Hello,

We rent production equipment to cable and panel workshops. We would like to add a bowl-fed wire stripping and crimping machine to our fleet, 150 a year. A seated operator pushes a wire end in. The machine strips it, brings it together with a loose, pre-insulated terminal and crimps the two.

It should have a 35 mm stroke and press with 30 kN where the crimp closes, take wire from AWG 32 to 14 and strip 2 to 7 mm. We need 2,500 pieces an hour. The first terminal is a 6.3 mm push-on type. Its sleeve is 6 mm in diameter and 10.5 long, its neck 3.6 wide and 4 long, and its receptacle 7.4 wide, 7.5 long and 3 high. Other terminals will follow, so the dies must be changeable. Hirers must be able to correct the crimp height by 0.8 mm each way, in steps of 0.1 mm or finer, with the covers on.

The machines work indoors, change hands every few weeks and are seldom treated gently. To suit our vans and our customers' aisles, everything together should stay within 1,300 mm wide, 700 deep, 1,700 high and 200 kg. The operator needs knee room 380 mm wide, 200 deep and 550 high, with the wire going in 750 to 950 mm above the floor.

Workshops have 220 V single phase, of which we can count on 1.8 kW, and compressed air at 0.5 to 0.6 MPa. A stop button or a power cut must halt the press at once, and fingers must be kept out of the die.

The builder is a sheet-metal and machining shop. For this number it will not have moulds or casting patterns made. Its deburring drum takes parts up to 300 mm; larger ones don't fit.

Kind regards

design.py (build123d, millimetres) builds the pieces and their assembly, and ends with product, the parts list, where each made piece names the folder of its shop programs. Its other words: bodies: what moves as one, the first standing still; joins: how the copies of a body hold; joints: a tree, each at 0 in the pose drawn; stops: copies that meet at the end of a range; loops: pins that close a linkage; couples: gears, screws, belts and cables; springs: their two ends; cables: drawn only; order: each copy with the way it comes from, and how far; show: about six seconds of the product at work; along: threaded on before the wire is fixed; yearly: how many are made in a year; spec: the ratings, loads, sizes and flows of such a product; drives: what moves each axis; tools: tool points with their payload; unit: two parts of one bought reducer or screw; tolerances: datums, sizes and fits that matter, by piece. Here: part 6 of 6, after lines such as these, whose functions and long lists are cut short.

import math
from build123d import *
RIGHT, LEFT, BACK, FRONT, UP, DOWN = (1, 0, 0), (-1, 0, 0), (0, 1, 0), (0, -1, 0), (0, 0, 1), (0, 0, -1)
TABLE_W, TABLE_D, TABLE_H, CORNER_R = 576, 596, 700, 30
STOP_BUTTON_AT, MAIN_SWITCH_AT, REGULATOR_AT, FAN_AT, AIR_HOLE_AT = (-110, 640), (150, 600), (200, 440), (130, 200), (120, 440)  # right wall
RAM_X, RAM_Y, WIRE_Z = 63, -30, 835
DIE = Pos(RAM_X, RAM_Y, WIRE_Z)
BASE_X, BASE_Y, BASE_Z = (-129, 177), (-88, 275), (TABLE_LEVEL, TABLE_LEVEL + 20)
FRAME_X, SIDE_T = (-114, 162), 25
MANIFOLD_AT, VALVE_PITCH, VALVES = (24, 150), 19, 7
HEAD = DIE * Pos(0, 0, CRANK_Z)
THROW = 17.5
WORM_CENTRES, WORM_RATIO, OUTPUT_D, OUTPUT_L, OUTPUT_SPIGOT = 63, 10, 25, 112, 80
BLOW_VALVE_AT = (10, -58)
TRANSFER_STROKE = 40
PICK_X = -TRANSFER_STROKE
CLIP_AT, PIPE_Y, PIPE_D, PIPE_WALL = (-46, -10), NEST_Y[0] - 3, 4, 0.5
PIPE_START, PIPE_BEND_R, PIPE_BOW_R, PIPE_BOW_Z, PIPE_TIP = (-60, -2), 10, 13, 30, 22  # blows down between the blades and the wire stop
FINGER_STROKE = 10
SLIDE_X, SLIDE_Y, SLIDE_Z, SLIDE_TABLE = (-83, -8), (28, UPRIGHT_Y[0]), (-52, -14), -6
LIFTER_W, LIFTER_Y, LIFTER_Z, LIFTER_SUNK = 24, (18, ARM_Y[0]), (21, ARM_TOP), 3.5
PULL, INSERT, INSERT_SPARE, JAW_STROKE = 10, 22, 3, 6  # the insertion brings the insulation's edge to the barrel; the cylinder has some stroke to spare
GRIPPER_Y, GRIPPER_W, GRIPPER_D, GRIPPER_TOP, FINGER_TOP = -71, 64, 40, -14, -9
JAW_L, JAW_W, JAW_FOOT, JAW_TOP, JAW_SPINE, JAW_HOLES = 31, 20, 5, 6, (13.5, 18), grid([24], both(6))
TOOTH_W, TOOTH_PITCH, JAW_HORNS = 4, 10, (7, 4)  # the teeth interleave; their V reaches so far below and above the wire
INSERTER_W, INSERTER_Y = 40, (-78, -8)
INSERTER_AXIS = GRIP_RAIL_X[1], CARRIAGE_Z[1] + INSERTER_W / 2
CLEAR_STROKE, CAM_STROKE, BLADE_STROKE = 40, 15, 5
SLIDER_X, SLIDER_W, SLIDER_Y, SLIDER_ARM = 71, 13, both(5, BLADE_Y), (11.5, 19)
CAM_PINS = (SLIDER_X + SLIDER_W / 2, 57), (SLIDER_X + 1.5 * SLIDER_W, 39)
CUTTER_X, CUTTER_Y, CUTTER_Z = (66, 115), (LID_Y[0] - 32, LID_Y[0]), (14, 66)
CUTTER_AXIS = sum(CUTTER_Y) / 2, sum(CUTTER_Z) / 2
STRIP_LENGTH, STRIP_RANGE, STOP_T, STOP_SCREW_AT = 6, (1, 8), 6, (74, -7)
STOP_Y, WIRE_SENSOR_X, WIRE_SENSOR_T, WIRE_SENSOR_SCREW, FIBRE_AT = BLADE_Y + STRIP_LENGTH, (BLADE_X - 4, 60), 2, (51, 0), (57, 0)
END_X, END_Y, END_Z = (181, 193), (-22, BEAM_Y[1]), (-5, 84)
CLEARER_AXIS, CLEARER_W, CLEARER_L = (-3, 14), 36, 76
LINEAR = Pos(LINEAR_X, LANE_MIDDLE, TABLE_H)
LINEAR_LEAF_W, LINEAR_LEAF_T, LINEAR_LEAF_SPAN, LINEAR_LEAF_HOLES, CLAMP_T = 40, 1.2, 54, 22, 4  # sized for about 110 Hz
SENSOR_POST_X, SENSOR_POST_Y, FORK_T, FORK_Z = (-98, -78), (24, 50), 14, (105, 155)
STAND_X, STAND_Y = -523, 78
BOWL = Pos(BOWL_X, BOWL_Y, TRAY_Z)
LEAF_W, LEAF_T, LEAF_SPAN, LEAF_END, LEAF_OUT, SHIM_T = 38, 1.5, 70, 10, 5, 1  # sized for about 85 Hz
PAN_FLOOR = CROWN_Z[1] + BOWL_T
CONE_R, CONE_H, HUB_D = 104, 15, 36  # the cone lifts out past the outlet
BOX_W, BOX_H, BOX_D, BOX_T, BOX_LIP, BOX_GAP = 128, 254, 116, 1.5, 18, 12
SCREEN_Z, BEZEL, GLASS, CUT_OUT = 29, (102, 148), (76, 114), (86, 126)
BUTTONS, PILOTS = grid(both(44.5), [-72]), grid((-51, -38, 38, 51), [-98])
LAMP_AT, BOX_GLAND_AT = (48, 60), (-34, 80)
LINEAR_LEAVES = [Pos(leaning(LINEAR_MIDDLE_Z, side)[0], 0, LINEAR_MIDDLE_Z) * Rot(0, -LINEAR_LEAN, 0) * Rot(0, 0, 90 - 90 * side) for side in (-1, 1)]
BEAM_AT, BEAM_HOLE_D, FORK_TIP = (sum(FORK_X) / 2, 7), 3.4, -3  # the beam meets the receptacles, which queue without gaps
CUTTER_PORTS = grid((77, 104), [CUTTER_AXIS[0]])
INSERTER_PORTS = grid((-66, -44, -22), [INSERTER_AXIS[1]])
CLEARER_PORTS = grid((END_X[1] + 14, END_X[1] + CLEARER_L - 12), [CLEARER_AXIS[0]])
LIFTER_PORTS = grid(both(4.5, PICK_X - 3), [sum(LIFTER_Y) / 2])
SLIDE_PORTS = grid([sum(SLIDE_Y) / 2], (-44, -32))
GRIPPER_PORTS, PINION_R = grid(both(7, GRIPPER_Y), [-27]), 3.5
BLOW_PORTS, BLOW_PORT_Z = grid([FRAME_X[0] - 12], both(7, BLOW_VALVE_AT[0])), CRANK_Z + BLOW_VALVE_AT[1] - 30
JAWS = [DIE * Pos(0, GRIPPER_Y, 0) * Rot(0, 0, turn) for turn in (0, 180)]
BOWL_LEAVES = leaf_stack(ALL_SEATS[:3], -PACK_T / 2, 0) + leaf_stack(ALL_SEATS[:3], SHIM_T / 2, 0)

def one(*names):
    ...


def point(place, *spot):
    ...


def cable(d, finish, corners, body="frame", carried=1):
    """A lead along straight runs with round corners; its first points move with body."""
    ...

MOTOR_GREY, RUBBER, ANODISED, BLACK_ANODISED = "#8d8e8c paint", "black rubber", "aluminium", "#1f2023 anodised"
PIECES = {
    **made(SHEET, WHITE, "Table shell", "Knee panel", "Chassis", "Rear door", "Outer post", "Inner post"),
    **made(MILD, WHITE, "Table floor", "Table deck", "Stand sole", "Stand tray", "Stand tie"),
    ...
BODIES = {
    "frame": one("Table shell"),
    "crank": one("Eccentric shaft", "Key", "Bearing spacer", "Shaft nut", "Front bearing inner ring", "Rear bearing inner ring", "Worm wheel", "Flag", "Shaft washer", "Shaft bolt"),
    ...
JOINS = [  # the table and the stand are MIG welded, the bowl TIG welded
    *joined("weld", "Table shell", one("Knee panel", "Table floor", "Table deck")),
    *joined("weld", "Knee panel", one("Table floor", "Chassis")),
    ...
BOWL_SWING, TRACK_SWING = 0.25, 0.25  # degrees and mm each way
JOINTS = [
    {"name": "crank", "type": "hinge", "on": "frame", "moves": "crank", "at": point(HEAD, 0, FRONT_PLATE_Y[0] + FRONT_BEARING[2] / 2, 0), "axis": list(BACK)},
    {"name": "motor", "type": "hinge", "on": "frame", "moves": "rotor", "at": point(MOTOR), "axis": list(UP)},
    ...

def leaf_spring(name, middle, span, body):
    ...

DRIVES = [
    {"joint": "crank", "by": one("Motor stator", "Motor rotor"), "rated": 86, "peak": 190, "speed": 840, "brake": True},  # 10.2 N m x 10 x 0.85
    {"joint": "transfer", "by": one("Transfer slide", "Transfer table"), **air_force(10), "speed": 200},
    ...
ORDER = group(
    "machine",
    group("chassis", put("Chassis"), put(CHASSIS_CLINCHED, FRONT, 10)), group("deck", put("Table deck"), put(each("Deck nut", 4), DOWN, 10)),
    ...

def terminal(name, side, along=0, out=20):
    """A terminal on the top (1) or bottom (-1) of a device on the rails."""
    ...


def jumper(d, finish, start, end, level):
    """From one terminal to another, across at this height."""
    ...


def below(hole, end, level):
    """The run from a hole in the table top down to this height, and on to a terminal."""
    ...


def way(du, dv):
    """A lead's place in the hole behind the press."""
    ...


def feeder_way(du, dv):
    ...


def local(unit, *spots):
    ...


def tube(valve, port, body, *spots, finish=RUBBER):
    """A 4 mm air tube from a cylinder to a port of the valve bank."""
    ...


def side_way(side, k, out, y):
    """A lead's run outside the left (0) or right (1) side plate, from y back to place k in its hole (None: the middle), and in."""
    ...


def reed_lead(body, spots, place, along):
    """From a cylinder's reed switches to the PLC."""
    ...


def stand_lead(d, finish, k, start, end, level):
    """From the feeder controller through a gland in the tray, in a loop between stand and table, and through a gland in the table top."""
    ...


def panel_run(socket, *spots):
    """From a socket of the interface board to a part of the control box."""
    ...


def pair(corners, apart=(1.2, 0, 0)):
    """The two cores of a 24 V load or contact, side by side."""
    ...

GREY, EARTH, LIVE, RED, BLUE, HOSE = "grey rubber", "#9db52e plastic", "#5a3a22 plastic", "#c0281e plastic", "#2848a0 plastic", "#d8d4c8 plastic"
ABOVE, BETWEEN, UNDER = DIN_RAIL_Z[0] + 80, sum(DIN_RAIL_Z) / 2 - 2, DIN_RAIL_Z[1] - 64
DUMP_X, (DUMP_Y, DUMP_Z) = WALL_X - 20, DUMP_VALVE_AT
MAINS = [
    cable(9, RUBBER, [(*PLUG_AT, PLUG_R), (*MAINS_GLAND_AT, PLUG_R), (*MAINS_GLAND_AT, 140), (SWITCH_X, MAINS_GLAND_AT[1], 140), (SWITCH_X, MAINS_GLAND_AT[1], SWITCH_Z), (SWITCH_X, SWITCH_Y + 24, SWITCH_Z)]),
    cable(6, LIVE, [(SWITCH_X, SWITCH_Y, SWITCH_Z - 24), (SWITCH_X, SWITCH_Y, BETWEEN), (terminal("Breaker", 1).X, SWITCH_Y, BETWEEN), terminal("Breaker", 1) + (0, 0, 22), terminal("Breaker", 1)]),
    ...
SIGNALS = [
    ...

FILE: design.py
    reed_lead("frame", [(END_X[1] + 55, CLEARER_AXIS[0] + CLEARER_W / 2, CLEARER_AXIS[1]), (END_X[1] + 55, 50, CLEARER_AXIS[1]), *side_way(1, 1, 54, 90), (110, 215, -30)], (2, 9), 10),
    reed_lead("carriage", [(-GRIPPER_W / 2, GRIPPER_Y - 16, -19), (-90, GRIPPER_Y - 24, -24), (-152, -50, -38), (-152, 30, -38), *side_way(0, 0, 38, 80), (-50, 215, -25)], (-13, -7), 0),
    reed_lead("carriage", [(INSERTER_AXIS[0] + INSERTER_W / 2, -55, -2), (205, -62, -2), (212, -30, -42), (212, 40, -42), *side_way(1, 0, 50, 85), (100, 215, -25)], (7, 0), -10),
    reed_lead("transfer", [(PICK_X - LIFTER_W / 2, 24, 40), (-66, 24, 40), (-66, 24, 112), (-66, 75, 112), (-66, 100, 10), (-40, 215, -20)], (-8, -6), -20),
    reed_lead("stripper", [(CUTTER_X[0], CUTTER_AXIS[0], 58), (50, CUTTER_AXIS[0], 58), (50, CUTTER_AXIS[0], 112), (60, 45, 112), (60, 85, 100), (60, 110, 10), (40, 215, -20)], (3, -10), -30),
    cable(2.2, RUBBER, [*local(DIE, (FIBRE_AT[0], STOP_Y + WIRE_SENSOR_T + STOP_T + 1, 0), (FIBRE_AT[0], 10, 0), (76, 14, -22), (72, 60, -22), (72, 215, -22)), *below(way(3, -17), terminal("Fibre amplifier", 1), BETWEEN)], "wire stop", 3),
    jumper(4, GREY, terminal("Fibre amplifier", 1, 0, 8), terminal("Terminal strip", -1, 12, 8), BETWEEN),
    cable(3.5, RUBBER, [*local(LINEAR, (BEAM_AT[0], SENSOR_POST_Y[1], 128), (BEAM_AT[0], 75, 128), (-150, 90, 75), (-80, 100, 60)), *below(feeder_way(5, 8), terminal("PLC", 1, -40), ABOVE)]),
    stand_lead(5, GREY, 1, (STAND_X + 38, 545), terminal("PLC", 1, -55), ABOVE),
    cable(3, RUBBER, [*local(HEAD, (FRAME_X[0] - 12, BLOW_VALVE_AT[0] + 12, BLOW_VALVE_AT[1] + 18), (FRAME_X[0] - 4, 50, BLOW_VALVE_AT[1] + 18)), *local(DIE, (FRAME_X[0] - 4, 62, 60), *side_way(0, 2, 14, 100), (-70, 215, -30)), *below(way(-9, -14), terminal("Terminal strip", 1, -14), ABOVE)]),
    cable(4, GREY, panel_run("J2", (0, 50, SCREEN_Z), (0, 30, SCREEN_Z))),
    *(core for socket, (x, z) in zip(("J3", "J4"), BUTTONS) for core in pair(panel_run(socket, (x, 52, z), (x, 32, z)))),
    *(core for socket, (x, z) in zip(("J5", "J6", "J7", "J8"), PILOTS) for core in pair(panel_run(socket, (x, 45, z), (x, 18, z)))),
    *pair(panel_run("J9", (*LAMP_AT, -90), (*LAMP_AT, 10 - BOX_H / 2))),
]

AIR = [
    cable(6, BLUE, [(TABLE_W / 2 + 28, REGULATOR_AT[0] - 38, REGULATOR_AT[1]), (TABLE_W / 2 + 28, *AIR_HOLE_AT), (DUMP_X, *AIR_HOLE_AT), (DUMP_X, DUMP_Y + 34, DUMP_Z)]),
    cable(6, BLUE, [(DUMP_X, DUMP_Y - 34, DUMP_Z), (DUMP_X, DUMP_Y - 60, DUMP_Z), (205, DUMP_Y - 60, DUMP_Z), (205, 150, DUMP_Z), (*way(-1, -3), 520), (*way(-1, -3), TABLE_H + 30), (way(-1, -3)[0], RAM_Y + MANIFOLD_AT[1] + 26, TABLE_H + 30)]),
    *(tube(0, k, "frame", (SLIDE_X[0] - 10, y, z), (-128 - 6 * k, y, z), *side_way(0, 5 + 2 * k, 14 + 6 * k, 90)) for k, (y, z) in enumerate(SLIDE_PORTS)),
    *(tube(1, k, "transfer", (x, y, LIFTER_Z[1] + 12), (x, y, 100), (x - 10, y + 40, 132 - 6 * k), (-56 + 6 * k, 90, 70), (-50 + 6 * k, 105, -34 + 6 * k), finish=(RUBBER, HOSE)[k]) for k, (x, y) in enumerate(LIFTER_PORTS)),
    *(tube(2, k, "carriage", (-GRIPPER_W / 2 - 14, y, z), (-90, y - 10, z), (-146 + 6 * k, -45, -36), (-146 + 6 * k, 30, -36), *side_way(0, 4 + 2 * k, 32 - 6 * k, 80)) for k, (y, z) in enumerate(GRIPPER_PORTS)),
    *(tube(3 + k // 2, k % 2, "carriage", (INSERTER_AXIS[0] + 34, y, z - 10), (INSERTER_AXIS[0] + 34, y, -46), (188 - 6 * k, y + 30, -46), (188 - 6 * k, 50, -46), *side_way(1, 7 - k, 26 - 6 * k, 95)) for k, (y, z) in enumerate(INSERTER_PORTS)),
    *(tube(5, k, "frame", (x, y + 6, CLEARER_AXIS[1] - 24), (x, 46, CLEARER_AXIS[1] - 24), *side_way(1, 4 - k, 32 + 16 * k, 100)) for k, (x, y) in enumerate(CLEARER_PORTS)),
    *(tube(6, k, "stripper", (x, y, CUTTER_Z[1] + 30), (x - 10, y, 118), (44 + 8 * k, 45, 128 - 8 * k), (44 + 8 * k, 85, 110), (44 + 8 * k, 110, -34 + 6 * k)) for k, (x, y) in enumerate(CUTTER_PORTS)),
    cable(6, HOSE, local(DIE, (*BLOW_PORTS[1], BLOW_PORT_Z), (*BLOW_PORTS[1], 150), (-140, 70, 60), *side_way(0, None, 26, 100), (-73, MANIFOLD_AT[1], BASE_Z[1] + 9), (MANIFOLD_AT[0] - 82, MANIFOLD_AT[1], BASE_Z[1] + 9))),
    cable(6, HOSE, local(DIE, (*BLOW_PORTS[0], BLOW_PORT_Z), (*BLOW_PORTS[0], 150), (-122, PIPE_Y - 2, 100), (-122, PIPE_Y - 2, PIPE_START[1]), (PIPE_START[0], PIPE_Y, PIPE_START[1]))),
]
CABLES = MAINS + SIGNALS + AIR

# The press gives its 30 kN over the last 0.5 mm only: that takes 33 J, the motor gives 46 J there and its rotor holds 30 more.
PRESS_FORCE = 30000
VIBRATE = [{"move": {"bowl": side * BOWL_SWING, "track": side * TRACK_SWING}, "seconds": 0.1} for side in (1, -1, 1, -1, 0)]

product = {
    "name": "Bowl-fed wire stripping and crimping machine",
    "yearly": 150,
    "pieces": PIECES,
    "bodies": BODIES,
    "joins": JOINS,
    "joints": JOINTS,
    "loops": [
        {"between": ["slide block", "crank"], "at": point(HEAD, 0, 0, THROW), "axis": list(BACK)},
        *({"type": "slot", "between": ["cam", blade], "at": point(DIE, x, SLIDER_Y[0] - 4, z), "axis": list(BACK), "along": [CAM_STROKE, 0, rise]}
          for blade, (x, z), rise in zip(("upper blade", "lower blade"), CAM_PINS, (-BLADE_STROKE, BLADE_STROKE))),
    ],
    "couples": [
        {"follows": "motor", "drive": "crank", "ratio": WORM_RATIO, "between": one("Worm", "Worm wheel"), "unit": True},
        {"follows": "pinion", "drive": "grip", "ratio": round(math.degrees(1 / PINION_R), 3), "between": one("Gripper pinion", "Gripper finger"), "unit": True},
        {"follows": "left jaw", "drive": "pinion", "ratio": round(math.radians(PINION_R), 6), "between": one("Gripper finger-2", "Gripper pinion"), "unit": True},
    ],
    "springs": [leaf_spring(f"Linear leaf spring-{k}", LINEAR * leaf * Pos(LINEAR_LEAF_T / 2, 0, 0), LINEAR_LEAF_SPAN, "track") for k, leaf in enumerate(LINEAR_LEAVES, 1)]
    + [leaf_spring(f"Bowl leaf spring-{k}", leaf * Pos(LEAF_OUT, LEAF_T / 2, 0), LEAF_SPAN, "bowl") for k, leaf in enumerate(BOWL_LEAVES, 1)],
    "stops": [{"joint": "cut", "at": CAM_STROKE, "between": one("Depth screw", "Blade cylinder")}, {"joint": "insert", "at": INSERT, "between": one("Insert stop screw", "Insert cylinder")}]
    + [{"joint": "strip length", "at": length - STRIP_LENGTH, "between": one("Wire stop", "Stop screw")} for length in STRIP_RANGE],
    "drives": DRIVES,
    # The four frame plates are screwed together bare, drilled and reamed for their dowels, and kept as a numbered set
    "tolerances": {"together": [[side, cross] for side in ("Left side plate", "Right side plate") for cross in ("Front plate", "Rear plate")]},
    # The die has no guard yet: the builder must fit one, with its lock and switch, before any machine goes out to a hirer
    "tools": [{"on": "Right jaw-1", "at": point(JAWS[0], JAW_STROKE, JAW_L - TOOTH_W / 2, 0), "payload_kg": 0.05}, {"on": "Bowl floor-1", "at": point(BOWL, 0, 0, PAN_FLOOR + CONE_H), "payload_kg": 1}],
    "cables": CABLES,
    "order": ORDER,
    "show": [
        *VIBRATE,
        {"move": {"finger": FINGER_STROKE, "stripper": CLEAR_STROKE}, "seconds": 0.5},
        {"move": {"transfer": TRANSFER_STROKE, "grip": JAW_STROKE}, "seconds": 0.5},
        {"move": {"cut": CAM_STROKE}, "seconds": 0.4},
        {"move": {"insert": -PULL}, "seconds": 0.4},
        {"move": {"cut": 0}, "seconds": 0.3},
        {"move": {"stripper": 0}, "seconds": 0.5},
        {"move": {"insert": INSERT}, "seconds": 0.5},
        {"move": {"crank": 360}, "seconds": 1.5, "steady": True},
        {"move": {"finger": 0}, "seconds": 0.2},
        {"move": {"insert": 0}, "seconds": 0.4},
        {"move": {"grip": 0, "transfer": 0}, "seconds": 0.5},
    ],
    "spec": {
        "size": [1171, 604, 1500], "grams": 180000, "volts": 220, "watts": 1800,
        "work": [{"drive": "crank", "by": "motor", "out": "ram", "travel": 2 * THROW, "newtons": PRESS_FORCE, "rated": 1000 * DRIVES[0]["peak"]}],
        "loads": [{"joint": "crank", "newton_metres": DRIVES[0]["peak"]}],
    },
}
